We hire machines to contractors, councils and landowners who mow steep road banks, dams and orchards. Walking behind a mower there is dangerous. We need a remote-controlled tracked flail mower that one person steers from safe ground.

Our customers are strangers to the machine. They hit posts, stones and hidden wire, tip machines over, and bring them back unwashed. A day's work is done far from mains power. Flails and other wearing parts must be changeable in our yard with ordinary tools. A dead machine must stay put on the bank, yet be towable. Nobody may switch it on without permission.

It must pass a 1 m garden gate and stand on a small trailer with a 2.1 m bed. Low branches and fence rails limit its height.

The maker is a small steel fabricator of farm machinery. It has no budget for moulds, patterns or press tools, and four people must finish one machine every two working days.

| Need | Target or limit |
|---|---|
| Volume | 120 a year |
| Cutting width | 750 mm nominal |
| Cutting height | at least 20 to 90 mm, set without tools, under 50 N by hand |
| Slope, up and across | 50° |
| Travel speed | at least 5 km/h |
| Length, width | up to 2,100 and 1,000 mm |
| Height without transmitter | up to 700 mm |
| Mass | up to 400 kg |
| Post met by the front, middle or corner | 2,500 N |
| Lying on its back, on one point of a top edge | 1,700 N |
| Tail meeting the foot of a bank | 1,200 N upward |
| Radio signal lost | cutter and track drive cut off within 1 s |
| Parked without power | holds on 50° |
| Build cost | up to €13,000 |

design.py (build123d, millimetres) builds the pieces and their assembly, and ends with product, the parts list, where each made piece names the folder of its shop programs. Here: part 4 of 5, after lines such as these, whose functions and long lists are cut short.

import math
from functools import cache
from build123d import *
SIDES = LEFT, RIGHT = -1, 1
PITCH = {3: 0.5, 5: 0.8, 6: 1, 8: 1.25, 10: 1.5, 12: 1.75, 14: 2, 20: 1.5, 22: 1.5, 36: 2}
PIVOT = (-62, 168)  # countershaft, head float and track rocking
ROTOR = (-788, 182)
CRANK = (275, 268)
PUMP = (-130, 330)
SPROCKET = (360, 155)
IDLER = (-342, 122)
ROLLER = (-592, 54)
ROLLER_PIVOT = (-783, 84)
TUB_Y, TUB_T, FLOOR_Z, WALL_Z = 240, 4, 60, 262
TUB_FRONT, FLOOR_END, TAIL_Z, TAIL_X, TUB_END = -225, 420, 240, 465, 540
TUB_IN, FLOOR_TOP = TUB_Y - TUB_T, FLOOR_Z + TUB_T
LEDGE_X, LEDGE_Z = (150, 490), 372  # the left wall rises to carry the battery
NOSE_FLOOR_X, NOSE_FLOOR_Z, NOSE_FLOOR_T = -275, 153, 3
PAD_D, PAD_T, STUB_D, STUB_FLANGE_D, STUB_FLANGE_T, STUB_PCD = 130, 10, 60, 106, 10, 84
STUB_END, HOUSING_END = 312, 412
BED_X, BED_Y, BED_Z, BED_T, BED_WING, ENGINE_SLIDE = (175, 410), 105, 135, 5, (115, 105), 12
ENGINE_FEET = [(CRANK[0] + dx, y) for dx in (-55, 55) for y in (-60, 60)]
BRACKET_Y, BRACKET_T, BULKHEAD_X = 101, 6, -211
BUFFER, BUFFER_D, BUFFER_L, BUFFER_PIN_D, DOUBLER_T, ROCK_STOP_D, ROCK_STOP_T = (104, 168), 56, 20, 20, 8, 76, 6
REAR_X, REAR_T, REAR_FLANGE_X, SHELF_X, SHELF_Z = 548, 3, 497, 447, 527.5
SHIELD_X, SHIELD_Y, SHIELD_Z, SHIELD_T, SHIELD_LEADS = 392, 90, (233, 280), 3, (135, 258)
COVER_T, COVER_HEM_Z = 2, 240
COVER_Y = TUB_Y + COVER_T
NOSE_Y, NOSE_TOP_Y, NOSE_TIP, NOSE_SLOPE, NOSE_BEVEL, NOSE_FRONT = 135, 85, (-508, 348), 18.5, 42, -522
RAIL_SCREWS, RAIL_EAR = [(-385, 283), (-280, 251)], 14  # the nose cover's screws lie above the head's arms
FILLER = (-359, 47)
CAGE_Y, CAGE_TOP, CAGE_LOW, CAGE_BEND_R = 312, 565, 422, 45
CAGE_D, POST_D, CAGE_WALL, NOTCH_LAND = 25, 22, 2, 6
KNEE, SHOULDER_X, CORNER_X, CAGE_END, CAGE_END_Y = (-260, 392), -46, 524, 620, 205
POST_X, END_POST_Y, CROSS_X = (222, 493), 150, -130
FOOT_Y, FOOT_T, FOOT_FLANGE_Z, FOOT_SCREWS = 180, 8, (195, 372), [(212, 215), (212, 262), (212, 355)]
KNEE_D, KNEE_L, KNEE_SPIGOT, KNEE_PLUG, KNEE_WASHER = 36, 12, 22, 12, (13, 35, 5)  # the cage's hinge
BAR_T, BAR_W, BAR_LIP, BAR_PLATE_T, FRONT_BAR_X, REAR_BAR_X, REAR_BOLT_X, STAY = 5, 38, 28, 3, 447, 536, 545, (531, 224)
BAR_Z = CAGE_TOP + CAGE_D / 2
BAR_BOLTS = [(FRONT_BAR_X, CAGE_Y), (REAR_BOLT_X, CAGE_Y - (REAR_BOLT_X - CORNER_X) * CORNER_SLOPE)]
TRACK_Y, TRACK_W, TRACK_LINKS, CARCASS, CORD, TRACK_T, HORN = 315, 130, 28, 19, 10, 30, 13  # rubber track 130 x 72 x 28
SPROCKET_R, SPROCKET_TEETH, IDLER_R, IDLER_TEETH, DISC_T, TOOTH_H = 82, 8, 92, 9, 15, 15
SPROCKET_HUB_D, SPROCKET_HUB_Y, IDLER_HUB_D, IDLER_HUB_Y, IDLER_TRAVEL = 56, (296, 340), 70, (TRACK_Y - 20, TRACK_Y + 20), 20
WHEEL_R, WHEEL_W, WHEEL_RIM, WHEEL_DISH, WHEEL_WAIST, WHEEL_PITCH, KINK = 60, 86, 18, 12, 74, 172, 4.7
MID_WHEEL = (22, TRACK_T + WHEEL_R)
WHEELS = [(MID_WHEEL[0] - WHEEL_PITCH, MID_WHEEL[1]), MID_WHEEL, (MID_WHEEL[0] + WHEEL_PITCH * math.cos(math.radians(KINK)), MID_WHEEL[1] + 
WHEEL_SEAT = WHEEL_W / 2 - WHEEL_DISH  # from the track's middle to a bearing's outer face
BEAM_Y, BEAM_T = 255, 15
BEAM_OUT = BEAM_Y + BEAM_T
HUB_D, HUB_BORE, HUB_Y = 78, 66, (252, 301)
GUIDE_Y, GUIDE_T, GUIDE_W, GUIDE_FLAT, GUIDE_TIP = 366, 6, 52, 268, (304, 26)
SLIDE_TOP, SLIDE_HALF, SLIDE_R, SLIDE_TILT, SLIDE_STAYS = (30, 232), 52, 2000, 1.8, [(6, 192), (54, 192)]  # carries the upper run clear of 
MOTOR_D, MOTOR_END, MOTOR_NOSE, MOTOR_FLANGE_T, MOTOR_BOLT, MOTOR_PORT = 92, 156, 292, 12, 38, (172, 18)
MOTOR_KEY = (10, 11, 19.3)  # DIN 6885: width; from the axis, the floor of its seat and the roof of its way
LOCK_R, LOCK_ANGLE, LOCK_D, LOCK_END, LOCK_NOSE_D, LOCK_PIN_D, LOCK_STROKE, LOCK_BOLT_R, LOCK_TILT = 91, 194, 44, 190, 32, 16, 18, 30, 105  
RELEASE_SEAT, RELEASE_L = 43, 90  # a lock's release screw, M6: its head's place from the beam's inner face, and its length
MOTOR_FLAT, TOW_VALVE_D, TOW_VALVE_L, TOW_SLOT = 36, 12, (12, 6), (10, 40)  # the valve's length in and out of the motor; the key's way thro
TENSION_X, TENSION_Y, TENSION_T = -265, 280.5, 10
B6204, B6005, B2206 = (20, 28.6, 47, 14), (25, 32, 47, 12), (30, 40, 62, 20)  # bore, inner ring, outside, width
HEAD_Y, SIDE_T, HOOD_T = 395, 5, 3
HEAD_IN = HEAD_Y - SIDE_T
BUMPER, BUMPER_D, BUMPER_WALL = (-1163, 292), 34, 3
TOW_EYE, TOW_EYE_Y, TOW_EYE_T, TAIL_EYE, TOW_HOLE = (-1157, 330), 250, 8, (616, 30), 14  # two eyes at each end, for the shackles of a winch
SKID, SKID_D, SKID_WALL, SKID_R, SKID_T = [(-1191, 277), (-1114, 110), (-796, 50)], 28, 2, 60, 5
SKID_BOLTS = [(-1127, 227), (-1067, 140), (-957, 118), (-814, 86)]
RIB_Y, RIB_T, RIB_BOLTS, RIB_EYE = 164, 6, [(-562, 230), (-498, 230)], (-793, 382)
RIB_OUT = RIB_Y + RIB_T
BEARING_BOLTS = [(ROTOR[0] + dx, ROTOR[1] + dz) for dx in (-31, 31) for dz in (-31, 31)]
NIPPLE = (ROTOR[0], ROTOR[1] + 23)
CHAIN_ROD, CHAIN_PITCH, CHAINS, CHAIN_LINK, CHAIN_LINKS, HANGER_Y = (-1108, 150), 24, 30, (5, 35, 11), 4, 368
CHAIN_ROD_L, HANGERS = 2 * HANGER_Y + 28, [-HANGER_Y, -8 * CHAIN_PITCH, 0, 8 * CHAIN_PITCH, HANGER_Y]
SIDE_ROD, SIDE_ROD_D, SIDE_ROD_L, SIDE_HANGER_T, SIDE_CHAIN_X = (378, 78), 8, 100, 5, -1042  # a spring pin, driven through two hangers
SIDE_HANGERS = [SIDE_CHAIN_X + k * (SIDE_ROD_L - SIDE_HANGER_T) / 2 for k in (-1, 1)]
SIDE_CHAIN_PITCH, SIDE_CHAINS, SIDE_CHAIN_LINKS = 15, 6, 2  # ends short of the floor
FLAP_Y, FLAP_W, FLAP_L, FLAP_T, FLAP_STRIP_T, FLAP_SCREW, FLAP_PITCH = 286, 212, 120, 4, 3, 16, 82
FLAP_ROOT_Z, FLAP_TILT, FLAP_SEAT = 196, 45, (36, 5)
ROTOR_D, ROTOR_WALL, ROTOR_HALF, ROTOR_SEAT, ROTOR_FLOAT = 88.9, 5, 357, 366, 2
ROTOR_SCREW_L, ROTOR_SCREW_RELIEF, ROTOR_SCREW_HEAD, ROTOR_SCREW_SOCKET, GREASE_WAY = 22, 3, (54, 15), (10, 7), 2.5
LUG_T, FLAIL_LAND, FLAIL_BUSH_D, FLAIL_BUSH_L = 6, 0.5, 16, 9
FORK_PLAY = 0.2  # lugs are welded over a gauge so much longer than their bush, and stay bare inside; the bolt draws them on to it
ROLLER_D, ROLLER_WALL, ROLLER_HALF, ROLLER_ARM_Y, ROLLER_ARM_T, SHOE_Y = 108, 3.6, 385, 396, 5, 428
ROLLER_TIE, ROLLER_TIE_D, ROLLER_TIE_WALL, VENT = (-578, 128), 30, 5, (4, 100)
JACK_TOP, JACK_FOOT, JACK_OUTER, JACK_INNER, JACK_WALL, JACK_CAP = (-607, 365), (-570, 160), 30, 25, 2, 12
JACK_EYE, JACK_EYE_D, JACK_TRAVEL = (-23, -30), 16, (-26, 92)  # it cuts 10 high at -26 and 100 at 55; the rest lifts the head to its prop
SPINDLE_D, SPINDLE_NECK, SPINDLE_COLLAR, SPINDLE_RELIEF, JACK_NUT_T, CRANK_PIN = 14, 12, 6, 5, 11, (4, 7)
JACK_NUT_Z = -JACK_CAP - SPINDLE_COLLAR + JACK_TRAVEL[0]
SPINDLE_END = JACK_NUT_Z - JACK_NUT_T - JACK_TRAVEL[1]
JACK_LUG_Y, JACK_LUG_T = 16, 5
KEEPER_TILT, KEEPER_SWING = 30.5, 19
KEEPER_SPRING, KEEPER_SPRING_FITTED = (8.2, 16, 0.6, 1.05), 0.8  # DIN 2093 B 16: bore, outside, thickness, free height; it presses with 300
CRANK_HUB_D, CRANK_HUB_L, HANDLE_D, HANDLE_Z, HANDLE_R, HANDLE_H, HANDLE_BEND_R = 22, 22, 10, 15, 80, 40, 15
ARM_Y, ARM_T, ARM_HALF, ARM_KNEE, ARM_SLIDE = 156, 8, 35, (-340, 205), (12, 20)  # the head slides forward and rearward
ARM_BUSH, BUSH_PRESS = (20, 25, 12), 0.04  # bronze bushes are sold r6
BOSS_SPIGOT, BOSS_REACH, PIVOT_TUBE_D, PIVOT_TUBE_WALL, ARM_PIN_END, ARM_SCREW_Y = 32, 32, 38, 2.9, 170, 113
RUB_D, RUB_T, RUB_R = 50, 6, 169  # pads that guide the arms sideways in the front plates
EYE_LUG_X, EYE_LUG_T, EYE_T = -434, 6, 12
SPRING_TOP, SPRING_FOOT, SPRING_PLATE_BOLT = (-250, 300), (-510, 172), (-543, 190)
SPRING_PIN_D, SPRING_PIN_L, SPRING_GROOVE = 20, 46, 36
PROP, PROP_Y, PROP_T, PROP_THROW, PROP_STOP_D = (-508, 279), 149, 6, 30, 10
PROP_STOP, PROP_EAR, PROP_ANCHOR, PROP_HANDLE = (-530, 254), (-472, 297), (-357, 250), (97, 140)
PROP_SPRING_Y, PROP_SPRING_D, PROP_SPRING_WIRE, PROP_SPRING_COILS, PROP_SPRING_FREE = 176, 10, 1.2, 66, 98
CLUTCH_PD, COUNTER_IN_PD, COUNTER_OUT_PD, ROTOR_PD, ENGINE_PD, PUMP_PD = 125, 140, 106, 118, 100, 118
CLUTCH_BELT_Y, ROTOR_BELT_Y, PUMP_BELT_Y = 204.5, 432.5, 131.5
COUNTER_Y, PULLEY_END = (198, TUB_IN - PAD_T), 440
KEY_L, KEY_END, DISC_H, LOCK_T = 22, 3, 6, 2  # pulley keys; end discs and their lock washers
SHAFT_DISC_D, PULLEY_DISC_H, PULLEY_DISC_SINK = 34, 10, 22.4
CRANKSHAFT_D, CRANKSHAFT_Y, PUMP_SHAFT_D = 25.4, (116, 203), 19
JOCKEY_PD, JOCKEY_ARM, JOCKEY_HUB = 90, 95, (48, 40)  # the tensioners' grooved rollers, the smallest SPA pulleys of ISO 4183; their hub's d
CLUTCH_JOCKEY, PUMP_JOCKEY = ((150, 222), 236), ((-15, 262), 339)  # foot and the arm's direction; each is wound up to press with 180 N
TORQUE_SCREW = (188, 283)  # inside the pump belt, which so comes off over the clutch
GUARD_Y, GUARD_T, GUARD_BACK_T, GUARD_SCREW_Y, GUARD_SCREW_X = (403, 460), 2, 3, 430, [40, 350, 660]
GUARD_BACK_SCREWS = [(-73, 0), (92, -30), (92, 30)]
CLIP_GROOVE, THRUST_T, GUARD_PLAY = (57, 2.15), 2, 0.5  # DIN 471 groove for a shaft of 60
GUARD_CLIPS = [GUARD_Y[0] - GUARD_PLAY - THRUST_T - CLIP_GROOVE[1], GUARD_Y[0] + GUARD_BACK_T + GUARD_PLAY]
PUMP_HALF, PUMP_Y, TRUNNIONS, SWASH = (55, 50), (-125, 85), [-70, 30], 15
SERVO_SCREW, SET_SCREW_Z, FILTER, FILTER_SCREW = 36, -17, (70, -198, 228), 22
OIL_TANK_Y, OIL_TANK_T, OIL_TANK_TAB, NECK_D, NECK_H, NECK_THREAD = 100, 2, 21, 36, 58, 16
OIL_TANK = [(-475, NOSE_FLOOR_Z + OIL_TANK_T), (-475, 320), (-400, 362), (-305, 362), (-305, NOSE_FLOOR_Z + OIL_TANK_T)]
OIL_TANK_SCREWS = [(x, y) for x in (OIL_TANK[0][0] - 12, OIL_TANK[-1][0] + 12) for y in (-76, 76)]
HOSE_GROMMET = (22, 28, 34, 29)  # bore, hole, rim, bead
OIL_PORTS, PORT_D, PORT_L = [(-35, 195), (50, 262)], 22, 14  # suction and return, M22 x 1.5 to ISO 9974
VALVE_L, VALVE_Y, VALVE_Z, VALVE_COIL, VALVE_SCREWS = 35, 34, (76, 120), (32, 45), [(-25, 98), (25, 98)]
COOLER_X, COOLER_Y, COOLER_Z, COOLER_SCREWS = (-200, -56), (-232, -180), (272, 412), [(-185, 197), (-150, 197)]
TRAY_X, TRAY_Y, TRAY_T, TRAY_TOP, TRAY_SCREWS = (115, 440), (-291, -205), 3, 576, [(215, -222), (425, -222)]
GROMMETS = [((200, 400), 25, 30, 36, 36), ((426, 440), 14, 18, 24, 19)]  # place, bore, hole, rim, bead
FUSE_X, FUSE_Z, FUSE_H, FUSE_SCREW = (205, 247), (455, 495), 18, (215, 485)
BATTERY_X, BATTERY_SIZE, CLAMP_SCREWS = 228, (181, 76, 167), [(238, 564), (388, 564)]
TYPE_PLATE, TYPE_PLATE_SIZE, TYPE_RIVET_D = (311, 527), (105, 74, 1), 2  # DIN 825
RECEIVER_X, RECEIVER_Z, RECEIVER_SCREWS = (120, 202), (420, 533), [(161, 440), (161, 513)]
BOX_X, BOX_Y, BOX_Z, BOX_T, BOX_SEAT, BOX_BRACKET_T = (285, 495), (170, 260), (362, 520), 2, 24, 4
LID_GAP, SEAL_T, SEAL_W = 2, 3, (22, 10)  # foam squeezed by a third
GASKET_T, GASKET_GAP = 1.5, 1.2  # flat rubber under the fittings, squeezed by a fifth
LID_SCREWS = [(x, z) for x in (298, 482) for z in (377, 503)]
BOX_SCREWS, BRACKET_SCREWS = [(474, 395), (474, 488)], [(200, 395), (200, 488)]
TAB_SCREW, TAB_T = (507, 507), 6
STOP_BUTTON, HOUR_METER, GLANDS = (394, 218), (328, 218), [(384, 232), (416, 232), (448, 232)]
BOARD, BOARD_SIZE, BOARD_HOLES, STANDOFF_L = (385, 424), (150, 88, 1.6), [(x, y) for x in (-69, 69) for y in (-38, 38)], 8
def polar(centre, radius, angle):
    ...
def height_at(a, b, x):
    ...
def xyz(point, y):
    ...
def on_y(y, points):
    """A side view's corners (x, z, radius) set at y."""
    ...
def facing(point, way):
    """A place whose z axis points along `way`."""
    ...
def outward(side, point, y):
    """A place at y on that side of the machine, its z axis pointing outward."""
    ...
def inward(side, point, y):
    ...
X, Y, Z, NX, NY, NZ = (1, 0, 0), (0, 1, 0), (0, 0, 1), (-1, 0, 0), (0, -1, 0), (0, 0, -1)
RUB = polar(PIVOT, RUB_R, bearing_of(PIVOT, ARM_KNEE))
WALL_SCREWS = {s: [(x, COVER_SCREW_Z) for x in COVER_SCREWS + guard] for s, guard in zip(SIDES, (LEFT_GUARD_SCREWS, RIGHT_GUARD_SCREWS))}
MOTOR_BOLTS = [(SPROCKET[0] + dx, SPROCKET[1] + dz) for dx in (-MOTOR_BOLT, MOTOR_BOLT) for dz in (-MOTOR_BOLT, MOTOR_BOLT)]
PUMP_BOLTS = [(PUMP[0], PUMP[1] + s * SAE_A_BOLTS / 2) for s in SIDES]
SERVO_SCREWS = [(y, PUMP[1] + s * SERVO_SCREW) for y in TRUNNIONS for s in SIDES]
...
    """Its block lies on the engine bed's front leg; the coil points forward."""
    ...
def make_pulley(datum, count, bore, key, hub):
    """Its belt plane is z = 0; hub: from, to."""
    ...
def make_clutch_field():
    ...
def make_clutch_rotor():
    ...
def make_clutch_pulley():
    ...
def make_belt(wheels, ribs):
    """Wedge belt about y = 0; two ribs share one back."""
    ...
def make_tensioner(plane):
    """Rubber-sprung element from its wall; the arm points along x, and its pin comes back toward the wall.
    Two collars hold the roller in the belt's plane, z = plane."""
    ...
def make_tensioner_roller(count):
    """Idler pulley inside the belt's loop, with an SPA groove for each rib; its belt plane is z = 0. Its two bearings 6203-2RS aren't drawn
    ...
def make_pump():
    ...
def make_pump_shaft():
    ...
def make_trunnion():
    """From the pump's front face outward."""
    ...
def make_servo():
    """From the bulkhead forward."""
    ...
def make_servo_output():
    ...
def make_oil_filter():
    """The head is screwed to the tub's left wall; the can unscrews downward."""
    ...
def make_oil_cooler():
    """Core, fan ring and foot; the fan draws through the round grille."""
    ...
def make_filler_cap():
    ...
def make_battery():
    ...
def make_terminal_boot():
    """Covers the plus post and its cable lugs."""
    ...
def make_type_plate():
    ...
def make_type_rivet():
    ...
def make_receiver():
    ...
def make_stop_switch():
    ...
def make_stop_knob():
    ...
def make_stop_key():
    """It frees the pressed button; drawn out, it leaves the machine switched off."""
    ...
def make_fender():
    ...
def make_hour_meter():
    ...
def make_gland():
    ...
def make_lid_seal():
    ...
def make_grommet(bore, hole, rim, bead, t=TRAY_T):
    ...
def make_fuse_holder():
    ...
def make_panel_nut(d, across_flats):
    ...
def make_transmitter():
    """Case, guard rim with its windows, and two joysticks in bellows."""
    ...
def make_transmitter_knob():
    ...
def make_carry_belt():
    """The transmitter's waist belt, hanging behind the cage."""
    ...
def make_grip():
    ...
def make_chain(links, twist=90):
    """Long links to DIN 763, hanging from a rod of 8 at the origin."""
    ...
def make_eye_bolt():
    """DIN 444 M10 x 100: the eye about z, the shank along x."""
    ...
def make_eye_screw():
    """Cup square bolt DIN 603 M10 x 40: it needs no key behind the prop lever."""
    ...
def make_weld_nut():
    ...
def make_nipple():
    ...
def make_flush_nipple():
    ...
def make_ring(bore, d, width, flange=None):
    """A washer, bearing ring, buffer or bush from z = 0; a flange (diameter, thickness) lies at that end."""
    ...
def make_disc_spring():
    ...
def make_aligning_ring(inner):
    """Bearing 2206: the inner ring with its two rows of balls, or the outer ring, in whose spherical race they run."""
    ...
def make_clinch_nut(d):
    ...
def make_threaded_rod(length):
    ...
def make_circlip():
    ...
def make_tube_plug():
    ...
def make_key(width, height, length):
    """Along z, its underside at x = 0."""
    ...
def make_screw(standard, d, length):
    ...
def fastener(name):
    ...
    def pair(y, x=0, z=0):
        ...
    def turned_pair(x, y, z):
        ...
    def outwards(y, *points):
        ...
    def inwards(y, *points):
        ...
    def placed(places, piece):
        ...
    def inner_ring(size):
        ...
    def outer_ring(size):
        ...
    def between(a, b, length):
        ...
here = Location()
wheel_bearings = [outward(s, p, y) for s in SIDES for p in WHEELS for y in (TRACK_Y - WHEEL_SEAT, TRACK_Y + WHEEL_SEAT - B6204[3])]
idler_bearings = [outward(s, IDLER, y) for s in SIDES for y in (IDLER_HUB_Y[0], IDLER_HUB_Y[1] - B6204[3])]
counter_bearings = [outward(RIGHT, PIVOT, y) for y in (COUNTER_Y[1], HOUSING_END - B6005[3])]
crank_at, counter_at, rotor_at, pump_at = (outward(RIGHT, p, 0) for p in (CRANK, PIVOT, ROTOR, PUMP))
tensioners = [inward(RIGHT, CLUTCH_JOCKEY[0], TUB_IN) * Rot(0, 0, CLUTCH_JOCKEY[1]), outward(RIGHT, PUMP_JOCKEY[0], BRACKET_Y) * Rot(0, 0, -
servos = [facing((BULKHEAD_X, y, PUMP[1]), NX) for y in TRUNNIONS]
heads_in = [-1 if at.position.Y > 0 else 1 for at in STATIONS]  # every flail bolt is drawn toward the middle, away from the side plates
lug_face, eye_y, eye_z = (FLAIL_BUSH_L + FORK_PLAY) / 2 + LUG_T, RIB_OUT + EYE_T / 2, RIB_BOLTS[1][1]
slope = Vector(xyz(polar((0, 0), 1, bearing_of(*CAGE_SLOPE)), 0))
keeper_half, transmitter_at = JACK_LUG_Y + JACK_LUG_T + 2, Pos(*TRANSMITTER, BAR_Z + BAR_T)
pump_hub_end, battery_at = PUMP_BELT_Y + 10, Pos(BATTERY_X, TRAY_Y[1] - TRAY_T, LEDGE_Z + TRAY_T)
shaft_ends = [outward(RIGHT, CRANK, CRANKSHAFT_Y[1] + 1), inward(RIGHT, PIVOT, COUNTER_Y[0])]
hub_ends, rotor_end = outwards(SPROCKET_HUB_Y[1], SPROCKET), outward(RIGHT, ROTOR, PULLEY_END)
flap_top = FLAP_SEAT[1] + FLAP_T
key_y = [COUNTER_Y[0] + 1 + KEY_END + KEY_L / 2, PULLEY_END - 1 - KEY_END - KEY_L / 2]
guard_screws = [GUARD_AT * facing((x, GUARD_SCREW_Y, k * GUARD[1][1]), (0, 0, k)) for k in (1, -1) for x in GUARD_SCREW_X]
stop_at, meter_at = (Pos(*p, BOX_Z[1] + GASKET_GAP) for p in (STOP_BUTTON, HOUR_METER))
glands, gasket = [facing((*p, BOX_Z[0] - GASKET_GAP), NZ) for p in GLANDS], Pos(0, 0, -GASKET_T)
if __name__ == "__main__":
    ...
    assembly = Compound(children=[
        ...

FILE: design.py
        crank_at * Pos(CRANKSHAFT_D / 2 - 3.6, 0, CRANKSHAFT_Y[0] + 44) * make_key(6.35, 6.35, 80),  # Engine key-1
        crank_at * Pos(0, 0, PUMP_BELT_Y) * make_pulley(ENGINE_PD, 1, CRANKSHAFT_D, (6.35, 3), (CRANKSHAFT_Y[0] - PUMP_BELT_Y, 10)),  # Engine pulley-1
        crank_at * make_clutch_field(),  # Clutch field-1
        crank_at * make_clutch_rotor(),  # Clutch rotor-1
        crank_at * make_clutch_pulley(),  # Clutch pulley-1
        outward(RIGHT, TORQUE_SCREW, 147) * fastener("Torque screw"),  # Torque screw-1
        counter_at * Pos(0, 0, COUNTER_Y[0] + 1) * make_countershaft(),  # Countershaft-1
        *placed(counter_bearings, inner_ring(B6005)),  # Countershaft inner ring
        *placed(counter_bearings, outer_ring(B6005)),  # Countershaft outer ring
        *placed([counter_at * Pos(B6005[0] / 2 - 4, 0, y) for y in key_y] + [rotor_at * Pos(B2206[0] / 2 - 4, 0, key_y[1])], make_key(8, 7, KEY_L)),  # Pulley key
        counter_at * Pos(0, 0, CLUTCH_BELT_Y) * make_pulley(COUNTER_IN_PD, 2, B6005[0], (8, 3.3), [y - CLUTCH_BELT_Y for y in COUNTER_Y]),  # Inner pulley-1
        counter_at * Pos(0, 0, ROTOR_BELT_Y) * make_pulley(COUNTER_OUT_PD, 2, B6005[0], (8, 3.3), (HOUSING_END - ROTOR_BELT_Y, PULLEY_END - ROTOR_BELT_Y)),  # Outer pulley-1
        rotor_at * Pos(0, 0, ROTOR_BELT_Y) * make_pulley(ROTOR_PD, 2, B2206[0], (8, 3.3), (HOUSING_END - ROTOR_BELT_Y, PULLEY_END - ROTOR_BELT_Y)),  # Rotor pulley-1
        *placed(shaft_ends, make_shaft_disc()),  # Shaft disc
        *placed([at * Pos(0, 0, DISC_H) for at in shaft_ends], make_ring(10.7, 16.6, LOCK_T)),  # Shaft lock washer
        *placed([at * Pos(0, 0, DISC_H + LOCK_T) for at in shaft_ends], fastener("Shaft screw")),  # Shaft screw
        counter_at * Pos(0, 0, PULLEY_END) * make_pulley_disc(),  # Pulley disc-1
        counter_at * Pos(0, 0, PULLEY_END + PULLEY_DISC_H) * fastener("Pulley screw"),  # Pulley screw-1
        *placed(hub_ends, make_hub_disc()),  # Hub disc
        *placed([at * Pos(0, 0, DISC_H) for at in hub_ends], make_ring(13, 19.5, LOCK_T)),  # Hub lock washer
        *placed([at * Pos(0, 0, DISC_H + LOCK_T) for at in hub_ends], fastener("Hub screw")),  # Hub screw
        rotor_end * make_rotor_screw(),  # Rotor screw-1
        rotor_end * Pos(0, 0, ROTOR_SCREW_HEAD[1] - ROTOR_SCREW_SOCKET[1] - 1.1) * make_flush_nipple(),  # Flush nipple-1
        tensioners[0] * make_tensioner(JOCKEY_PLANES[0]),  # Tensioner-1
        tensioners[0] * Pos(JOCKEY_ARM, 0, JOCKEY_PLANES[0]) * make_tensioner_roller(2),  # Tensioner roller-1
        tensioners[1] * make_tensioner(JOCKEY_PLANES[1]),  # Pump tensioner-1
        tensioners[1] * Pos(JOCKEY_ARM, 0, JOCKEY_PLANES[1]) * make_tensioner_roller(1),  # Pump tensioner roller-1
        *placed([outward(RIGHT, CLUTCH_JOCKEY[0], TUB_Y), inward(RIGHT, PUMP_JOCKEY[0], BRACKET_Y - BRACKET_T)], fastener("Tensioner screw")),  # Tensioner screw
        Pos(0, CLUTCH_BELT_Y, 0) * make_belt([(PIVOT, COUNTER_IN_PD / 2), (JOCKEYS[0], JOCKEY_PD / 2), (CRANK, CLUTCH_PD / 2)], 2),  # Clutch belt-1
        Pos(0, PUMP_BELT_Y, 0) * make_belt([(PUMP, PUMP_PD / 2), (JOCKEYS[1], JOCKEY_PD / 2), (CRANK, ENGINE_PD / 2)], 1),  # Pump belt-1
        Pos(0, ROTOR_BELT_Y, 0) * make_belt([(ROTOR, ROTOR_PD / 2), (PIVOT, COUNTER_OUT_PD / 2)], 2),  # Rotor belt-1

        here * make_pump(),  # Pump-1
        pump_at * Pos(0, 0, BRACKET_Y) * make_pump_shaft(),  # Pump shaft-1
        *placed([facing((PUMP[0] - PUMP_HALF[0], y, PUMP[1]), NX) for y in TRUNNIONS], make_trunnion()),  # Trunnion
        *placed([outward(RIGHT, p, BRACKET_Y) for p in PUMP_BOLTS], fastener("Pump screw")),  # Pump screw
        pump_at * Pos(PUMP_SHAFT_D / 2 - 3.5, 0, pump_hub_end - 12) * make_key(6, 6, 18),  # Pump key-1
        pump_at * Pos(0, 0, PUMP_BELT_Y) * make_pulley(PUMP_PD, 1, PUMP_SHAFT_D, (6, 2.8), (-13.5, 10)),  # Pump pulley-1
        pump_at * Pos(0, 0, pump_hub_end) * make_ring(8.4, 23, 4),  # Pump washer-1
        pump_at * Pos(0, 0, pump_hub_end + 4) * make_ring(8.7, 13.5, LOCK_T),  # Pump lock washer-1
        pump_at * Pos(0, 0, pump_hub_end + 4 + LOCK_T) * fastener("Pump pulley screw"),  # Pump pulley screw-1
        *placed(servos, make_servo()),  # Servo
        *placed(servos, make_servo_output()),  # Servo output
        *placed([at * facing((0, -10.5, SET_SCREW_Z), NY) for at in servos], fastener("Set screw")),  # Set screw
        *placed([facing((BULKHEAD_X - 5, *p), NX) for p in SERVO_SCREWS], fastener("Servo screw")),  # Servo screw
        facing((BULKHEAD_X, *OIL_PORTS[1]), X) * make_grommet(*HOSE_GROMMET, BRACKET_T),  # Hose grommet-1
        here * make_oil_filter(),  # Oil filter-1
        *placed([outward(LEFT, p, TUB_Y) for p in FILTER_SCREWS], fastener("Filter screw")),  # Filter screw
        here * make_oil_cooler(),  # Oil cooler-1
        *placed([outward(LEFT, p, TUB_Y) for p in COOLER_SCREWS], fastener("Cooler screw")),  # Cooler screw
        here * make_lock_valve(),  # Lock valve-1
        *placed([facing((BED_X[0] - VALVE_L, *p), NX) for p in VALVE_SCREWS], fastener("Valve screw")),  # Valve screw
        here * make_tank_base(),  # Tank base-1
        *placed(pair(OIL_TANK_Y - OIL_TANK_T / 2), make_tank_side()),  # Tank side
        here * make_tank_wrap(),  # Tank wrap-1
        Pos(*FILLER, OIL_TANK[2][1]) * make_filler_neck(),  # Filler neck-1
        *placed([facing((OIL_TANK[-1][0], *p), X) for p in OIL_PORTS], make_tank_port()),  # Tank port
        Pos(*FILLER, OIL_TANK[2][1] + NECK_H) * make_filler_cap(),  # Filler cap-1
        *placed([Pos(*p, NOSE_FLOOR_Z + OIL_TANK_T) for p in OIL_TANK_SCREWS], fastener("Tank screw")),  # Tank screw

        *placed(pair(TRACK_Y), make_track()),  # Track
        *placed(pair(BEAM_Y + BEAM_T / 2), make_track_beam()),  # Track beam
        *placed(outwards(HUB_Y[0], PIVOT), make_beam_hub()),  # Beam hub
        *placed(outwards(HUB_Y[0] - 2, PIVOT), make_ring(STUB_D, HUB_BORE + BUSH_PRESS, HUB_Y[1] - HUB_Y[0] + 2, (76, 2))),  # Beam bush
        *placed([*outwards(HUB_Y[1] + 0.2, PIVOT), counter_at * Pos(0, 0, GUARD_CLIPS[0] + CLIP_GROOVE[1])], make_ring(STUB_D, 75, THRUST_T)),  # Thrust washer
        *placed([*outwards(HUB_Y[1] + THRUST_T + 0.35, PIVOT), *(counter_at * Pos(0, 0, y + 0.05) for y in GUARD_CLIPS)], make_circlip()),  # Circlip
        *placed(inwards(BEAM_OUT - 0.5, BUFFER), make_ring(BUFFER_PIN_D - 0.5, BUFFER_D, BUFFER_L)),  # Buffer
        *placed(pair(BEAM_OUT + ROCK_STOP_T / 2), make_rock_stop()),  # Rock stop
        *placed(outwards(BEAM_OUT, *SLIDE_STAYS), make_slide_stay()),  # Slide stay
        *placed(pair(TRACK_Y), make_track_slide()),  # Track slide
        *placed(outwards(TRACK_Y + DISC_T / 2, *SLIDE_STAYS), fastener("Slide screw")),  # Slide screw
        *placed([outward(s, LOCK, BEAM_Y) * Rot(0, 0, -s * LOCK_TILT) for s in SIDES], make_lock_cylinder()),  # Lock cylinder
        *placed(outwards(BEAM_Y, LOCK), make_lock_pin()),  # Lock pin
        *placed(outwards(BEAM_Y + RELEASE_SEAT, LOCK), make_screw("ISO4762", 6, RELEASE_L)),  # Release screw
        *placed(outwards(BEAM_OUT, *LOCK_BOLTS), fastener("Lock screw")),  # Lock screw
        *placed(outwards(BEAM_Y, SPROCKET), make_wheel_motor()),  # Wheel motor
        *placed(outwards(BEAM_Y, SPROCKET), make_wheel_motor_shaft()),  # Motor shaft
        *placed([facing((SPROCKET[0] + MOTOR_FLAT, s * MOTOR_PORT[0], SPROCKET[1]), X) for s in SIDES], make_tow_valve()),  # Tow valve
        *placed(outwards(BEAM_OUT, *MOTOR_BOLTS), fastener("Motor screw")),  # Motor screw
        *placed([at * Pos(MOTOR_KEY[1], 0, -22) for at in hub_ends], make_key(MOTOR_KEY[0], 8, 36)),  # Motor key
        *placed(outwards(SPROCKET_HUB_Y[0], SPROCKET), make_sprocket_hub()),  # Sprocket hub
        *placed([at * tooth_phase(SPROCKET) for at in pair(TRACK_Y, *SPROCKET)], make_sprocket()),  # Sprocket
        *placed(outwards(BEAM_OUT, *WHEELS), make_wheel_axle()),  # Wheel axle
        *placed(outwards(TRACK_Y, *WHEELS), make_road_wheel()),  # Road wheel
        *placed(wheel_bearings, inner_ring(B6204)),  # Wheel inner ring
        *placed(wheel_bearings, outer_ring(B6204)),  # Wheel outer ring
        *placed(outwards(TRACK_Y - WHEEL_SEAT + B6204[3], *WHEELS), make_wheel_spacer()),  # Wheel spacer
        *placed(outwards(TRACK_Y + WHEEL_SEAT, *WHEELS), make_bar_spacer()),  # Bar spacer
        *placed([Pos(*xyz(MID_WHEEL, s * (GUIDE_Y + GUIDE_T))) * Rot(0, -KINK / 2, 0) * Rot(0, 0, 90 - 90 * s) for s in SIDES], make_guide_bar()),  # Guide bar
        *placed(outwards(GUIDE_Y + GUIDE_T, *WHEELS), fastener("Guide screw")),  # Guide screw
        *placed(outwards(BEAM_OUT, IDLER), make_idler_axle()),  # Idler axle
        *placed(inwards(BEAM_Y, IDLER), make_ring(13.5, 44, 4)),  # Clamp washer
        *placed(inwards(BEAM_Y - 4, IDLER), fastener("Clamp screw")),  # Clamp screw
        *placed(outwards(IDLER_HUB_Y[0], IDLER), make_idler_hub()),  # Idler hub
        *placed([at * tooth_phase(IDLER) for at in pair(TRACK_Y, *IDLER)], make_idler()),  # Idler
        *placed(idler_bearings, inner_ring(B6204)),  # Idler inner ring
        *placed(idler_bearings, outer_ring(B6204)),  # Idler outer ring
        *placed(outwards(IDLER_HUB_Y[0] + B6204[3], IDLER), make_idler_spacer()),  # Idler spacer
        *placed(outwards(IDLER_HUB_Y[1], IDLER), make_ring(10.5, 28, 4)),  # Idler washer
        *placed(outwards(IDLER_HUB_Y[1] + 4, IDLER), fastener("Idler screw")),  # Idler screw
        *placed(turned_pair(TENSION_X - TENSION_T / 2, TENSION_Y, IDLER[1]), make_tension_lug()),  # Tension lug
        *placed([facing((IDLER[0] + 20 + 90, s * TENSION_Y, IDLER[1]), X) for s in SIDES], fastener("Tension screw")),  # Tension screw
        *placed([facing((TENSION_X, s * TENSION_Y, IDLER[1]), X) for s in SIDES], fastener("Tension nut")),  # Tension nut

        *placed(pair(ARM_Y + ARM_T / 2), make_head_arm()),  # Head arm
        *placed(turned_pair(EYE_LUG_X, eye_y, eye_z), make_eye_lug()),  # Eye lug
        *placed([outward(s, RUB, y) for s in SIDES for y in (ARM_Y - RUB_T, ARM_Y + ARM_T)], make_rub_pad()),  # Rub pad
        *placed(outwards(ARM_Y - 2, PIVOT), make_ring(ARM_BUSH[0], ARM_BUSH[1] + BUSH_PRESS, ARM_BUSH[2], (32, 2))),  # Arm bush
        counter_at * make_arm_pin(),  # Arm pin-1
        *placed([facing((PIVOT[0] + PIVOT_TUBE_D / 2, s * ARM_SCREW_Y, PIVOT[1]), X) for s in SIDES], fastener("Arm screw")),  # Arm screw
        *placed(inwards(ARM_Y, RIB_BOLTS[0]), fastener("Rib screw")),  # Rib screw
        *placed(inwards(ARM_Y, RIB_BOLTS[1]), make_eye_screw()),  # Eye screw
        *placed(outwards(RIB_OUT, RIB_BOLTS[1]), make_eye_bolt()),  # Eye bolt
        *placed([outward(s, p, y) for s in SIDES for p, y in zip(RIB_BOLTS, (RIB_OUT, RIB_OUT + EYE_T))], fastener("Rib nut")),  # Rib nut

        *placed([facing((EYE_LUG_X + k * EYE_LUG_T / 2, s * eye_y, eye_z), (k, 0, 0)) for s in SIDES for k in (-1, 1)], fastener("Eye nut")),  # Eye nut
        *placed(pair(RIB_Y + RIB_T / 2), make_spring_plate()),  # Spring plate
        *placed(outwards(RIB_OUT, SPRING_PLATE_BOLT), fastener("Spring plate screw")),  # Spring plate screw
        *placed(outwards(RIB_OUT, SPRING_FOOT) + outwards(FOOT_Y, SPRING_TOP), make_spring_pin()),  # Spring pin
        *placed(outwards(RIB_OUT + SPRING_PIN_L, SPRING_FOOT) + outwards(FOOT_Y + SPRING_PIN_L, SPRING_TOP), fastener("Spring screw")),  # Spring screw
        *placed([between(*SPRING_ENDS[s], SPRING_FITTED) for s in SIDES], make_relief_spring()),  # Relief spring
        Pos(0, PROP_T / 2 - PROP_Y, 0) * make_prop_lever(),  # Prop lever-1
        Pos(*xyz(polar(PROP, PROP_HANDLE[1] - 95, PROP_HANDLE[0]), PROP_T / 2 - PROP_Y)) * Rot(0, 90 - PROP_HANDLE[0], 0) * make_grip(),  # Grip-1
        inward(LEFT, PROP, ARM_Y) * make_prop_sleeve(),  # Prop sleeve-1
        inward(LEFT, PROP, PROP_Y - PROP_T - 0.2) * fastener("Prop screw"),  # Prop screw-1
        outward(LEFT, PROP_STOP, PROP_Y - PROP_T) * make_prop_stop(),  # Prop stop-1
        outward(LEFT, PROP_EAR, PROP_SPRING_Y + 7) * fastener("Ear screw"),  # Ear screw-1
        *placed(outwards(PROP_SPRING_Y + 7, PROP_ANCHOR), fastener("Anchor screw")),  # Anchor screw
        *placed([outward(LEFT, PROP_EAR, PROP_Y), *outwards(ARM_Y + ARM_T, PROP_ANCHOR)], fastener("Jam nut")),  # Jam nut
        between(*PROP_SPRING_ENDS, PROP_SPRING_FITTED) * make_prop_spring(),  # Prop spring-1

        here * make_hood(),  # Hood-1
        Pos(0, SIDE_T / 2 - HEAD_Y, 0) * make_left_side_plate(),  # Left side plate-1
        Pos(0, HEAD_Y - SIDE_T / 2, 0) * make_right_side_plate(),  # Right side plate-1
        *placed(pair(RIB_Y + RIB_T / 2), make_rib()),  # Rib
        outward(RIGHT, BUMPER, 0) * make_bumper(),  # Bumper-1
        *placed(pair(TOW_EYE_Y), make_tow_eye()),  # Tow eye
        *placed(pair(JACK_LUG_Y + JACK_LUG_T / 2), make_jack_lug()),  # Jack lug
        outward(LEFT, NIPPLE, HEAD_Y) * make_nipple(),  # Grease nipple-1
        *placed(pair(HEAD_Y + SKID_T / 2), make_skid_plate()),  # Skid plate
        *placed(pair(HEAD_Y + SKID_T + SKID_D / 2), make_skid_tube()),  # Skid tube
        *placed([facing(xyz(SKID[0], s * (HEAD_Y + SKID_T + SKID_D / 2)), SKID_WAY) for s in SIDES], make_tube_plug()),  # Tube plug
        *placed(inwards(HEAD_IN, *SKID_BOLTS), fastener("Skid screw")),  # Skid screw
        *placed(outwards(HEAD_Y + SKID_T, *SKID_BOLTS), fastener("Skid nut")),  # Skid nut
        here * make_apron(),  # Apron-1
        here * make_fender(),  # Fender-1
        *placed([at * Pos(0, 0, HOOD_T) for at in APRON_BOLTS], fastener("Apron screw")),  # Apron screw
        *placed([at * Pos(0, 0, -HOOD_T) * Rot(180, 0, 0) for at in APRON_BOLTS], fastener("Apron nut")),  # Apron nut
        *placed([Pos(0, y, 0) for y in HANGERS], make_chain_hanger()),  # Chain hanger
        outward(RIGHT, CHAIN_ROD, CHAIN_ROD_L / 2) * make_threaded_rod(CHAIN_ROD_L),  # Chain rod-1
        *placed(outwards(HANGER_Y + HOOD_T / 2, CHAIN_ROD), fastener("Rod nut")),  # Rod nut
        *placed(inwards(HANGER_Y - HOOD_T / 2, CHAIN_ROD), fastener("Hanger nut")),  # Hanger nut
        *placed([Pos(*xyz(CHAIN_ROD, (k - (CHAINS - 1) / 2) * CHAIN_PITCH)) for k in range(CHAINS)], make_chain(CHAIN_LINKS)),  # Chain
        *placed([turned_pair(x, 0, 0)[s > 0] for s in SIDES for x in SIDE_HANGERS], make_side_hanger()),  # Side hanger
        *placed([facing((SIDE_CHAIN_X - SIDE_ROD_L / 2, s * SIDE_ROD[0], SIDE_ROD[1]), X) for s in SIDES], make_ring(5, SIDE_ROD_D, SIDE_ROD_L)),  # Side rod
        *placed([Pos(SIDE_CHAIN_X + (k - (SIDE_CHAINS - 1) / 2) * SIDE_CHAIN_PITCH, s * SIDE_ROD[0], SIDE_ROD[1]) * Rot(0, 0, 90) for s in SIDES for k in range(SIDE_CHAINS)], make_chain(SIDE_CHAIN_LINKS, 60)),  # Side chain
        *placed(FLAPS, make_flap_seat()),  # Flap seat
        *placed([at * Pos(0, 0, FLAP_SEAT[1]) for at in FLAPS], make_flap()),  # Flap
        *placed([at * Pos(0, 0, flap_top) for at in FLAPS], make_flap_strip()),  # Flap strip
        *placed([at * Pos(*p, flap_top + FLAP_STRIP_T) for at in FLAPS for p in FLAP_SCREWS], fastener("Flap screw")),  # Flap screw
        GUARD_AT * Pos(0, (HEAD_Y + GUARD_Y[0]) / 2, 0) * make_guard_spacer(),  # Guard spacer-1
        GUARD_AT * make_guard_back(),  # Guard back-1
        *placed([GUARD_AT * outward(RIGHT, p, GUARD_Y[0] + GUARD_BACK_T) for p in GUARD_BACK_SCREWS], fastener("Back screw")),  # Back screw
        GUARD_AT * make_belt_guard(),  # Belt guard-1
        *placed([at * Pos(0, 0, -GUARD_T - GUARD_BACK_T) * Rot(180, 0, 0) for at in guard_screws], make_clinch_nut(5)),  # Guard nut
        *placed(guard_screws, fastener("Guard screw")),  # Guard screw

        rotor_at * make_rotor_tube(),  # Rotor tube-1
        outward(LEFT, ROTOR, ROTOR_HALF) * make_free_stub(),  # Free stub-1
        outward(RIGHT, ROTOR, ROTOR_HALF) * make_drive_stub(),  # Drive stub-1
        *placed([at * Pos(0, s * (lug_face - LUG_T / 2), 0) for at in STATIONS for s in SIDES], make_flail_lug()),  # Flail lug
        *placed([at * Rot(0, 0, 90 - 90 * s) for at in STATIONS for s in SIDES], make_flail()),  # Flail
        *placed([at * facing((0, -FLAIL_BUSH_L / 2, 0), Y) for at in STATIONS], make_flail_bush()),  # Flail bush
        *placed([at * outward(s, (0, 0), lug_face) for at, s in zip(STATIONS, heads_in)], fastener("Flail bolt")),  # Flail bolt
        *placed([at * outward(-s, (0, 0), lug_face) for at, s in zip(STATIONS, heads_in)], fastener("Flail nut")),  # Flail nut
        inward(LEFT, ROTOR, HEAD_IN) * make_floating_carrier(),  # Floating carrier-1
        inward(RIGHT, ROTOR, HEAD_IN) * make_bearing_carrier(),  # Bearing carrier-1
        *placed(outwards(ROTOR_SEAT, ROTOR), make_aligning_ring(inner=True)),  # Rotor inner ring
        *placed(outwards(ROTOR_SEAT, ROTOR), make_aligning_ring(inner=False)),  # Rotor outer ring
        outward(RIGHT, ROTOR, ROTOR_SEAT + B2206[3]) * make_rotor_spacer(),  # Rotor spacer-1
        *placed([outward(LEFT, p, HEAD_Y) for p in BEARING_BOLTS], fastener("Left bearing screw")),  # Left bearing screw
        *placed([outward(RIGHT, p, GUARD_Y[0]) for p in BEARING_BOLTS], fastener("Right bearing screw")),  # Right bearing screw

        here * make_left_roller_arm(),  # Left roller arm-1
        here * make_right_roller_arm(),  # Right roller arm-1
        outward(RIGHT, ROLLER_TIE, 0) * make_roller_tie(),  # Roller tie-1
        *placed(pair(JACK_LUG_Y + JACK_LUG_T / 2), make_foot_lug()),  # Foot lug
        outward(RIGHT, ROLLER, 0) * make_roller_tube(),  # Roller tube-1
        *placed(outwards(ROLLER_HALF, ROLLER), make_roller_end()),  # Roller end
        *placed(inwards(ROLLER_HALF, ROLLER), inner_ring(B6204)),  # Roller inner ring
        *placed(inwards(ROLLER_HALF, ROLLER), outer_ring(B6204)),  # Roller outer ring
        *placed(outwards(ROLLER_HALF, ROLLER), make_roller_pin()),  # Roller pin
        *placed(outwards(ROLLER_ARM_Y + ROLLER_ARM_T, ROLLER), fastener("Roller screw")),  # Roller screw
        *placed(outwards(HEAD_Y, ROLLER_PIVOT), make_roller_sleeve()),  # Roller sleeve
        *placed(inwards(HEAD_IN, ROLLER_PIVOT), fastener("Swing screw")),  # Swing screw
        *placed(outwards(ROLLER_ARM_Y + ROLLER_ARM_T + 0.5, ROLLER_PIVOT), make_ring(8.4, 24, 2)),  # Swing washer
        *placed(outwards(ROLLER_ARM_Y + ROLLER_ARM_T + 2.5, ROLLER_PIVOT), fastener("Swing nut")),  # Swing nut
        JACK * make_jack_tube(),  # Jack tube-1
        JACK * make_jack_cap(),  # Jack cap-1
        JACK * facing(xyz(JACK_EYE, 0.5 - JACK_LUG_Y), Y) * make_jack_eye(),  # Jack eye-1
        JACK * make_jack_ram(),  # Jack ram-1
        outward(RIGHT, JACK_FOOT, FORK_PLAY / 2 - JACK_LUG_Y) * make_ram_sleeve(),  # Ram sleeve-1
        JACK * Pos(0, 0, JACK_NUT_Z) * make_weld_nut(),  # Ram nut-1
        JACK * make_spindle(),  # Spindle-1
        JACK * facing((0, 0, SPINDLE_END), NZ) * make_ring(6.4, 17, 3),  # Spindle washer-1
        JACK * facing((0, 0, SPINDLE_END - 3), NZ) * fastener("Spindle screw"),  # Spindle screw-1
        JACK * make_crank_hub(),  # Crank hub-1
        JACK * make_crank_handle(),  # Crank handle-1
        JACK * facing((0, -CRANK_HUB_D / 2, CRANK_PIN[1]), Y) * make_ring(2.4, CRANK_PIN[0], CRANK_HUB_D),  # Crank pin-1
        Pos(*xyz(JACK_PIVOT, 0)) * Rot(0, KEEPER_TILT, 0) * Rot(0, 0, 180) * make_crank_keeper(),  # Crank keeper-1
        outward(LEFT, JACK_PIVOT, keeper_half) * fastener("Jack screw"),  # Jack screw-1
        outward(RIGHT, JACK_PIVOT, keeper_half) * make_disc_spring(),  # Keeper spring-1
        outward(LEFT, JACK_FOOT, JACK_LUG_Y + JACK_LUG_T) * fastener("Ram screw"),  # Ram screw-1
        *placed([outward(RIGHT, JACK_PIVOT, keeper_half + KEEPER_SPRING_FITTED), outward(RIGHT, JACK_FOOT, JACK_LUG_Y + JACK_LUG_T)], fastener("Jack nut")),  # Jack nut

        here * make_centre_cover(),  # Centre cover-1
        here * make_nose_cover(),  # Nose cover-1
        Pos(0, -TUB_Y - COVER_T / 2, 0) * make_left_guard(),  # Left guard-1
        here * make_right_guard(),  # Right guard-1
        *placed([outward(s, p, y) for s in SIDES for y, places in ((NOSE_Y, RAIL_SCREWS), (COVER_Y, WALL_SCREWS[s])) for p in places], fastener("Cover screw")),  # Cover screw
        here * make_left_top_rail(),  # Left top rail-1
        here * make_right_top_rail(),  # Right top rail-1
        here * make_low_rail(),  # Low rail-1
        *placed([Plane((x, s * CAGE_Y, CAGE_LOW), Z, Y).location for s in SIDES for x in POST_X] + [Plane((CAGE_END, s * END_POST_Y, CAGE_LOW), Z, X).location for s in SIDES], make_cage_post()),  # Cage post
        Plane((CROSS_X, -CAGE_Y, height_at(*CAGE_SLOPE, CROSS_X)), Y, Vector(Y).cross(slope)).location * make_cross_tube(),  # Cross tube-1
        *placed(outwards(FOOT_Y, KNEE), make_rail_end()),  # Rail end
        *placed(inwards(FOOT_Y - FOOT_T, KNEE), make_ring(*KNEE_WASHER)),  # Knee washer
        *placed(inwards(FOOT_Y - FOOT_T - KNEE_WASHER[2], KNEE), fastener("Knee screw")),  # Knee screw
        here * make_left_cage_foot(),  # Left cage foot-1
        here * make_right_cage_foot(),  # Right cage foot-1
        *placed([facing((TUB_FRONT - FOOT_T, s * y, z), NX) for s in SIDES for y, z in FOOT_SCREWS], fastener("Foot screw")),  # Foot screw
        here * make_front_bar(),  # Front bar-1
        here * make_rear_bar(),  # Rear bar-1
        *placed([Pos(x, s * y, BAR_Z + BAR_T) * Rot(0, 0, 90 + 90 * s) * Pos(0, 8, 0) for x, y in BAR_BOLTS for s in SIDES], make_bar_plate()),  # Bar plate
        *placed([Pos(x, s * y, BAR_Z + BAR_T + BAR_PLATE_T) for x, y in BAR_BOLTS for s in SIDES], fastener("Bar screw")),  # Bar screw
        *placed([facing((x, s * y, BAR_Z - CAGE_D), NZ) for x, y in BAR_BOLTS for s in SIDES], fastener("Bar nut")),  # Bar nut
        *placed(pair(STAY[1], STAY[0], SHELF_Z), make_cage_stay()),  # Cage stay
        *placed(pair(STAY[1], STAY[0], BAR_Z + BAR_T), fastener("Stay screw")),  # Stay screw

        here * make_battery_tray(),  # Battery tray-1
        facing(xyz(GROMMETS[0][0], TRAY_Y[1]), NY) * make_grommet(*GROMMETS[0][1:]),  # Grommet-1
        *placed([facing(xyz(GROMMETS[1][0], TRAY_Y[1]), NY), facing((SHIELD_X + SHIELD_T, *SHIELD_LEADS), NX)], make_grommet(*GROMMETS[1][1:])),  # Earth grommet
        *placed([facing(xyz(p, TRAY_Y[1]), Y) for p in CLAMP_SCREWS], make_clinch_nut(6)),  # Tray nut
        here * make_fuse_holder(),  # Fuse holder-1
        facing(xyz(FUSE_SCREW, TRAY_Y[1] - TRAY_T), NY) * fastener("Fuse screw"),  # Fuse screw-1
        *placed([Pos(*p, LEDGE_Z + TRAY_T) for p in TRAY_SCREWS], fastener("Tray screw")),  # Tray screw
        here * make_type_plate(),  # Type plate-1
        *placed([facing(xyz(p, TRAY_Y[1] + TYPE_PLATE_SIZE[2]), Y) for p in TYPE_RIVETS], make_type_rivet()),  # Type rivet
        battery_at * make_battery(),  # Battery-1
        battery_at * make_terminal_boot(),  # Terminal boot-1
        here * make_battery_clamp(),  # Battery clamp-1
        *placed([facing(xyz(p, TRAY_Y[1] - TRAY_T - 2), NY) for p in CLAMP_SCREWS], fastener("Battery screw")),  # Battery screw
        here * make_receiver(),  # Receiver-1
        *placed([facing(xyz(p, TRAY_Y[1]), Y) for p in RECEIVER_SCREWS], fastener("Receiver screw")),  # Receiver screw
        here * make_control_box(),  # Control box-1
        Pos(0, 0, BOX_Z[1] - BOX_T) * make_box_top(),  # Box top-1
        Pos(0, 0, BOX_Z[0]) * make_box_floor(),  # Box floor-1
        *placed([inward(RIGHT, p, BOX_Y[1] - BOX_T) for p in LID_SCREWS], make_clinch_nut(5)),  # Lid nut
        *placed([outward(RIGHT, p, BOX_Y[0] + BOX_T) for p in BOX_SCREWS], make_clinch_nut(6)),  # Box nut
        *placed([BOARD_AT * Pos(*p, -STANDOFF_L) for p in BOARD_HOLES], make_ring(3, 4.2, STANDOFF_L)),  # Standoff
        BOARD_AT * make_control_board(),  # Control board-1
        *placed([BOARD_AT * Pos(*p, BOARD_SIZE[2]) for p in BOARD_HOLES], fastener("Board screw")),  # Board screw
        stop_at * make_stop_switch(),  # Stop switch-1
        stop_at * make_stop_knob(),  # Stop knob-1
        stop_at * make_stop_key(),  # Stop key-1
        stop_at * gasket * make_ring(22, 40, GASKET_T),  # Stop gasket-1
        facing((*STOP_BUTTON, BOX_Z[1] - BOX_T), NZ) * make_panel_nut(22, 28),  # Stop nut-1
        meter_at * make_hour_meter(),  # Hour meter-1
        meter_at * gasket * make_ring(52, 58, GASKET_T),  # Meter gasket-1
        facing((*HOUR_METER, BOX_Z[1] - BOX_T), NZ) * make_ring(52, 62, 6),  # Meter nut-1
        *placed(glands, make_gland()),  # Gland
        *placed([at * gasket for at in glands], make_ring(20, 24, GASKET_T)),  # Gland gasket
        *placed([Pos(*p, BOX_Z[0] + BOX_T) for p in GLANDS], make_panel_nut(20, 24)),  # Gland nut
        here * make_box_bracket(),  # Box bracket-1
        *placed([inward(RIGHT, p, BOX_Y[0] - BOX_BRACKET_T) for p in BOX_SCREWS], fastener("Box screw")),  # Box screw
        *placed([facing((REAR_X - REAR_T - BOX_BRACKET_T, *p), NX) for p in BRACKET_SCREWS], make_clinch_nut(6)),  # Bracket nut
        *placed([facing((REAR_X, *p), X) for p in BRACKET_SCREWS], fastener("Bracket screw")),  # Bracket screw
        Pos(0, TUB_Y - TAB_T / 2, 0) * make_box_tab(),  # Box tab-1
        outward(RIGHT, TAB_SCREW, TUB_Y + REAR_T) * fastener("Tab screw"),  # Tab screw-1
        Pos(0, BOX_Y[1] + LID_GAP, 0) * make_lid_seal(),  # Lid seal-1
        Pos(0, BOX_Y[1] + LID_GAP + BOX_T / 2, 0) * make_box_lid(),  # Box lid-1
        *placed([outward(RIGHT, p, BOX_Y[1] + LID_GAP + BOX_T) for p in LID_SCREWS], make_ring(5.3, 10, 1)),  # Lid washer
        *placed([outward(RIGHT, p, BOX_Y[1] + LID_GAP + BOX_T + 1) for p in LID_SCREWS], fastener("Lid screw")),  # Lid screw
        transmitter_at * make_transmitter(),  # Transmitter-1
        transmitter_at * Pos(11, 3, 52) * make_transmitter_knob(),  # Transmitter knob-1
        transmitter_at * make_carry_belt(),  # Carry belt-1
    ])

    # ---- The product

    def c(*names):
        """Copies by name: ("Rib", 2) is Rib-2, ("Rib", 1, 2) runs from Rib-1 to Rib-2, and "Hood" is Hood-1."""
        spans = [(n, 1, 1) if isinstance(n, str) else (n[0], n[1], n[-1]) for n in names]
        return [f"{name}-{k}" for name, first, last in spans for k in range(first, last + 1)]

    def on(side, *names):
        """That side's copies: ("Motor screw", 4) has four on each side, "Track" one."""
        counts = [(n, 1) if isinstance(n, str) else n for n in names]
        return c(*((name, 1 + (side > 0) * count, (1 + (side > 0)) * count) for name, count in counts))

    def both(*names):
        return on(LEFT, *names) + on(RIGHT, *names)

    def made(material, finish, *names):
        return {name: {"folder": name.lower().replace(" ", "_"), "material": material, "finish": finish} for name in names}

    def unit(name, **parts):
        return {part.replace("_", " "): {"bought": name, "finish": finish, "grams": grams, **more} for part, (finish, grams, more) in parts.items()}

    def tapped(d, way, depth, *places, male=False):
        return [{"male": male, "d": d, "pitch": PITCH.get(d, 1.5), "from": list(p), "to": list(Vector(p) + Vector(way) * depth)} for p in places]

    def threads(*holes):
        return {"threads": sum(holes, [])}

    ORANGE, BLACK, SILVER, ZINC, EARTH, PLASTIC, RUBBER = "#e8861a paint", "#26282b paint", "#c3c7cc paint", "zinc steel", "#5a534b paint", "black plastic", "black rubber"
    S235, S355, EPDM = "mild steel S235", "structural steel S355", {"material": "rubber EPDM"}
    pieces = {
        **made(S235, BLACK, "Tub", "Rear floor", "Rail", "Nose floor", "Front plate", "Pivot pad", "Sill", "Arm boss", "Pivot tube", "Doubler", "Engine bed", "Pump bracket", "Rear panel", "Tail plate", "Tail rib", "Belt shield",
               "Centre cover", "Nose cover", "Left guard", "Right guard", "Front bar", "Tank base", "Tank side", "Tank wrap", "Filler neck", "Tank port",
               "Cage stay", "Cage leg", "Battery tray", "Battery clamp", "Control box", "Box top", "Box floor", "Box lid", "Box bracket", "Box tab"),
        **made(S235, ORANGE, "Hood", "Left side plate", "Right side plate", "Jack lug", "Skid plate", "Skid tube", "Apron", "Chain hanger", "Side hanger", "Flap seat", "Guard spacer", "Guard back", "Belt guard",
               "Left roller arm", "Right roller arm", "Foot lug"),
        **made(S355, ORANGE, "Rib", "Bumper", "Tow eye", "Roller tie"),
        **made(S235, SILVER, "Left top rail", "Right top rail", "Low rail", "Cage post", "Cross tube", "Rail end"),
        **made(S355, SILVER, "Left cage foot", "Right cage foot"),  # the cold-forming sort S355MC, EN 10149-2, which folds on a radius of its thickness
        **made(S235, ZINC, "Guide bar", "Bar plate", "Flap strip", "Jack tube", "Jack cap", "Jack eye", "Jack ram", "Crank hub", "Crank handle", "Crank keeper", "Spring plate", "Prop lever",
               "Wheel spacer", "Bar spacer", "Idler spacer", "Rotor spacer", "Bearing carrier", "Floating carrier"),
        **made(S355, ZINC, "Head arm", "Eye lug", "Rub pad", "Prop stop", "Arm pin"),
        **made(S355, EARTH, "Track beam", "Beam hub", "Rock stop", "Slide stay", "Wheel axle", "Tension lug", "Sprocket hub", "Idler hub", "Road wheel", "Roller tube", "Roller end"),
        **made(S355, BLACK, "Rotor tube", "Free stub", "Drive stub", "Flail lug", "Catch pin", "Buffer pin", "Rear bar"),
        **made("wear steel 450 HB", EARTH, "Sprocket", "Idler", "Track slide"),
        **made("wear steel 450 HB", ZINC, "Shaft disc", "Hub disc", "Pulley disc"),
        **made("alloy steel 42CrMo4", ZINC, "Idler axle", "Rotor screw"),
        **made("steel C45", ZINC, "Pivot stub", "Countershaft housing", "Countershaft", "Roller pin", "Roller sleeve", "Ram sleeve", "Prop sleeve", "Spring pin", "Spindle"),
        **made("alloy steel 42CrMo4", "blackened steel", "Flail", "Flail bush"),
        **made("spring steel", "#4a4c50 paint", "Relief spring"),
        **made("spring steel", ZINC, "Prop spring"),
        **made("rubber NR", "#6d6f70 rubber", "Flap"),
        **made("FR4", "green plastic", "Control board"),
        **unit("petrol engine 438 cm3, 11 kW at 3600 rpm, 12 V starter, 20 A charging coil, electronic governor with speed input",
               Engine_block=("aluminium", 29250, threads(tapped(10, Z, 22, *((*p, BED_Z) for p in ENGINE_FEET)), tapped(8, NY, 20, xyz(TORQUE_SCREW, 143)))),
               Fan_cover=(BLACK, 1500, {}), Fuel_tank=("#ecebe0 paint", 2200, {}), Fuel_cap=("chrome", 150, {}), Air_cleaner=("#474c55 plastic", 1100, {}), Silencer=("#555b66 paint", 3800, {}),
               Crankshaft=("steel", 1000, threads(tapped(10, NZ, 24, (0, 0, CRANKSHAFT_Y[1]))))),
        **unit("electromagnetic clutch with blade brake, 12 V 48 W, 120 Nm, pulley SPA 125-2", Clutch_field=(ZINC, 1300, {}), Clutch_rotor=("steel", 1500, {}), Clutch_pulley=(ZINC, 1900, {})),  # its torque tab has a rubber bush, drawn solid
        **unit("tandem axial piston pump 2 x 10 cm3, 175 bar, SAE A, with charge pump and return to neutral",
               Pump=("aluminium", 8600, threads(tapped(10, NY, 14, *on_y(BRACKET_Y - BRACKET_T, PUMP_BOLTS)))), Pump_shaft=("steel", 260, threads(tapped(8, NZ, 18, (0, 0, 140.5 - BRACKET_Y)))), Trunnion=("steel", 48, {})),
        **unit("orbital wheel motor 160 cm3, 175 bar, with recessed flange, tapered shaft 35 and bypass valve",
               Wheel_motor=(BLACK, 6200, threads(tapped(10, NZ, MOTOR_FLANGE_T, *((x - SPROCKET[0], z - SPROCKET[1], 0) for x, z in MOTOR_BOLTS)),
                                                 tapped(TOW_VALVE_D, NX, TOW_VALVE_L[0] + 2, (MOTOR_FLAT, 0, MOTOR_PORT[0] - BEAM_Y)))),
               Tow_valve=(ZINC, 20, threads(tapped(TOW_VALVE_D, NZ, TOW_VALVE_L[0], (0, 0, 0), male=True))),
               Motor_shaft=("steel", 1100, threads(tapped(12, NZ, 24, (0, 0, SPROCKET_HUB_Y[1] - 2 - BEAM_Y))))),
        **unit("hydraulic locking cylinder, spring-extended with 400 N, pin 16, stroke 18, with manual release screw",
               Lock_cylinder=(BLACK, 850, threads(tapped(8, NZ, MOTOR_FLANGE_T, *((s * LOCK_BOLT_R, 0, 0) for s in SIDES)), tapped(6, Z, BEAM_Y - LOCK_END - 20 - LOCK_STROKE, (0, 0, LOCK_END - BEAM_Y)))),
               Lock_pin=("steel", 180, {}), Release_screw=(ZINC, 22, threads(tapped(6, Z, 30, (0, 0, -RELEASE_L), male=True)))),

        **unit("3/2 solenoid valve 12 V 18 W in its block, open to tank without current, with orifice", Lock_valve=("aluminium", 520, {})),
        **unit("rotary servo actuator 12 V 30 W, 12 Nm, with position sensor, free-running without current", Servo=(PLASTIC, 650, {}), Servo_output=("steel", 90, threads(tapped(5, Y, 4.5, (0, -10, SET_SCREW_Z))))),
        **unit("rubber-sprung belt tensioner 350 N with idler pulley SPA 90-2", Tensioner=(BLACK, 650, threads(tapped(10, Z, 22, (0, 0, 0)))), Tensioner_roller=("blackened steel", 1400, {})),
        **unit("rubber-sprung belt tensioner 350 N with idler pulley SPA 90-1", Pump_tensioner=(BLACK, 650, threads(tapped(10, Z, 22, (0, 0, 0)))), Pump_tensioner_roller=("blackened steel", 1000, {})),
        **unit("radio transmitter with two joysticks, stop button, battery and waist belt", Transmitter=(PLASTIC, 1400, {}), Transmitter_knob=("#d8323c plastic", 20, {}), Carry_belt=("black fabric", 90, {})),
        **unit("emergency stop button 22 mm with key release, 12 V 3 A, normally closed, IP65",
               Stop_switch=("#e3c52a plastic", 45, threads(tapped(22, NZ, 12, (0, 0, 0), male=True))), Stop_knob=("#d8323c plastic", 15, {}), Stop_key=("chrome", 7, {})),
        **unit("panel nut M22", Stop_nut=(PLASTIC, 4, threads(tapped(22, Z, 5, (0, 0, 0))))),
        **unit("cable gland M20 with multiple insert", Gland=("light grey plastic", 12, threads(tapped(20, NZ, 9, (0, 0, 0), male=True)))),
        **unit("gland nut M20", Gland_nut=("light grey plastic", 3, threads(tapped(20, Z, 5, (0, 0, 0))))),
        **unit("hour meter 12 V, 52 mm, IP65", Hour_meter=(PLASTIC, 60, threads(tapped(52, NZ, 12, (0, 0, 0), male=True)))),
        **unit("ring nut M52", Meter_nut=(PLASTIC, 7, threads(tapped(52, Z, 6, (0, 0, 0))))),
        **unit("rubber grommet 25 x 30 x 3", Grommet=(RUBBER, 3, EPDM)),
        **unit("push-in rubber grommet 14 x 18 x 3", Earth_grommet=(RUBBER, 1.5, EPDM)),
        **unit("push-in rubber grommet 22 x 28 x 6", Hose_grommet=(RUBBER, 4, {"material": "rubber NBR"})),
        **unit("flat rubber gasket 22 x 40 x 1.5", Stop_gasket=(RUBBER, 1.5, EPDM)),
        **unit("flat rubber gasket 52 x 58 x 1.5", Meter_gasket=(RUBBER, 1, EPDM)),
        **unit("flat rubber gasket 20 x 24 x 1.5", Gland_gasket=(RUBBER, 0.3, EPDM)),
        **unit("sealed fuse holder with blade fuse 25 A", Fuse_holder=(PLASTIC, 30, threads(tapped(5, Y, 10, xyz(FUSE_SCREW, TRAY_Y[1]))))),
        **unit("self-adhesive EPDM foam sealing tape, 3 thick", Lid_seal=("black foam", 4, {"material": "foam"})),
        **unit("radio receiver 12 V 3 W, IP65, with safety output", Receiver=("#9a9ea3 plastic", 450, threads(tapped(5, NY, 10, *on_y(TRAY_Y[1] - TRAY_T, RECEIVER_SCREWS))))),
        **unit("sealed lead battery 12 V 18 Ah", Battery=("#35373b plastic", 5600, {})),
        **unit("oil cooler with bypass valve 1 bar and fan 12 V 36 W", Oil_cooler=(BLACK, 1900, threads(tapped(6, Y, 8, *on_y(-TUB_IN, COOLER_SCREWS))))),
        **unit("spin-on suction filter with head, 25 micron", Oil_filter=("white paint", 700, threads(tapped(8, Y, 18, *on_y(-TUB_IN, FILTER_SCREWS))))),
        **unit("filler cap M36 x 2 with gasket and breather valve 0.35 bar", Filler_cap=(PLASTIC, 35, threads(tapped(NECK_D, NZ, 12, (0, 0, 0))))),
        **unit("rubber track 130 x 72 x 28", Track=("#34363a rubber", 9000, {"material": "rubber NR"})),
        **unit("rubber bush 20 x 56 x 20, 70 Shore A", Buffer=(RUBBER, 50, {"material": "rubber NR"})),
        **unit("conical rubber buffer 30 x 25, tapped M8", Tail_buffer=(RUBBER, 25, threads(tapped(8, Z, 10, (0, 0, 0))))),
        **unit("self-adhesive rubber fender strip 12 x 16", Fender=("#55565a rubber", 160, EPDM)),
        **unit("battery terminal boot", Terminal_boot=("red rubber", 8, EPDM)),
        **unit("type plate DIN 825 74 x 105", Type_plate=("aluminium", 21, {})),
        **unit("grooved drive rivet ISO 8746 2 x 4", Type_rivet=(ZINC, 0.2, {})),
        **unit("banded wedge belt 2-XPA 1132", Clutch_belt=(RUBBER, 280, {"material": "rubber CR"})),
        **unit("wedge belt XPA 1180", Pump_belt=(RUBBER, 120, {"material": "rubber CR"})),
        **unit("banded wedge belt 2-XPA 1800", Rotor_belt=(RUBBER, 450, {"material": "rubber CR"})),
        **unit("pulley SPA 100-1, keyed bore 25.4", Engine_pulley=("blackened steel", 800, {})),
        **unit("pulley SPA 118-1, keyed bore 19", Pump_pulley=("blackened steel", 1100, {})),
        **unit("pulley SPA 140-2, keyed bore 25", Inner_pulley=("blackened steel", 2300, {})),
        **unit("pulley SPA 106-2, keyed bore 25", Outer_pulley=("blackened steel", 1400, {})),
        **unit("pulley SPA 118-2, keyed bore 30", Rotor_pulley=("blackened steel", 1700, {})),
        **unit("self-aligning ball bearing 2206-2RS-C3", Rotor_inner_ring=("steel", 90, {}), Rotor_outer_ring=("steel", 170, {})),
        **unit("flanged bronze bush with graphite plugs 60 x 66 x 51", Beam_bush=("bronze", 280, {"material": "phosphor bronze"})),
        **unit("flanged bronze bush with graphite plugs 20 x 25 x 12", Arm_bush=("bronze", 24, {"material": "phosphor bronze"})),
        **unit("bronze thrust washer with graphite plugs 60 x 75 x 2", Thrust_washer=("bronze", 28, {"material": "phosphor bronze"})),
        **unit("external retaining clip DIN 471 60 x 2", Circlip=("blackened steel", 13, {"material": "spring steel", "flexible": True})),
        **unit("key 1/4 x 1/4 x 80", Engine_key=("steel", 25, {})),
        **unit("key DIN 6885 A 8 x 7 x 22", Pulley_key=("steel", 9, {})),
        **unit("key DIN 6885 A 6 x 6 x 18", Pump_key=("steel", 5, {})),
        **unit("key DIN 6885 A 10 x 8 x 36", Motor_key=("steel", 21, {})),
        **unit("wedge lock washer DIN 25201 M8", Pump_lock_washer=(ZINC, 1.3, {})),
        **unit("wedge lock washer DIN 25201 M10", Shaft_lock_washer=(ZINC, 2, {})),
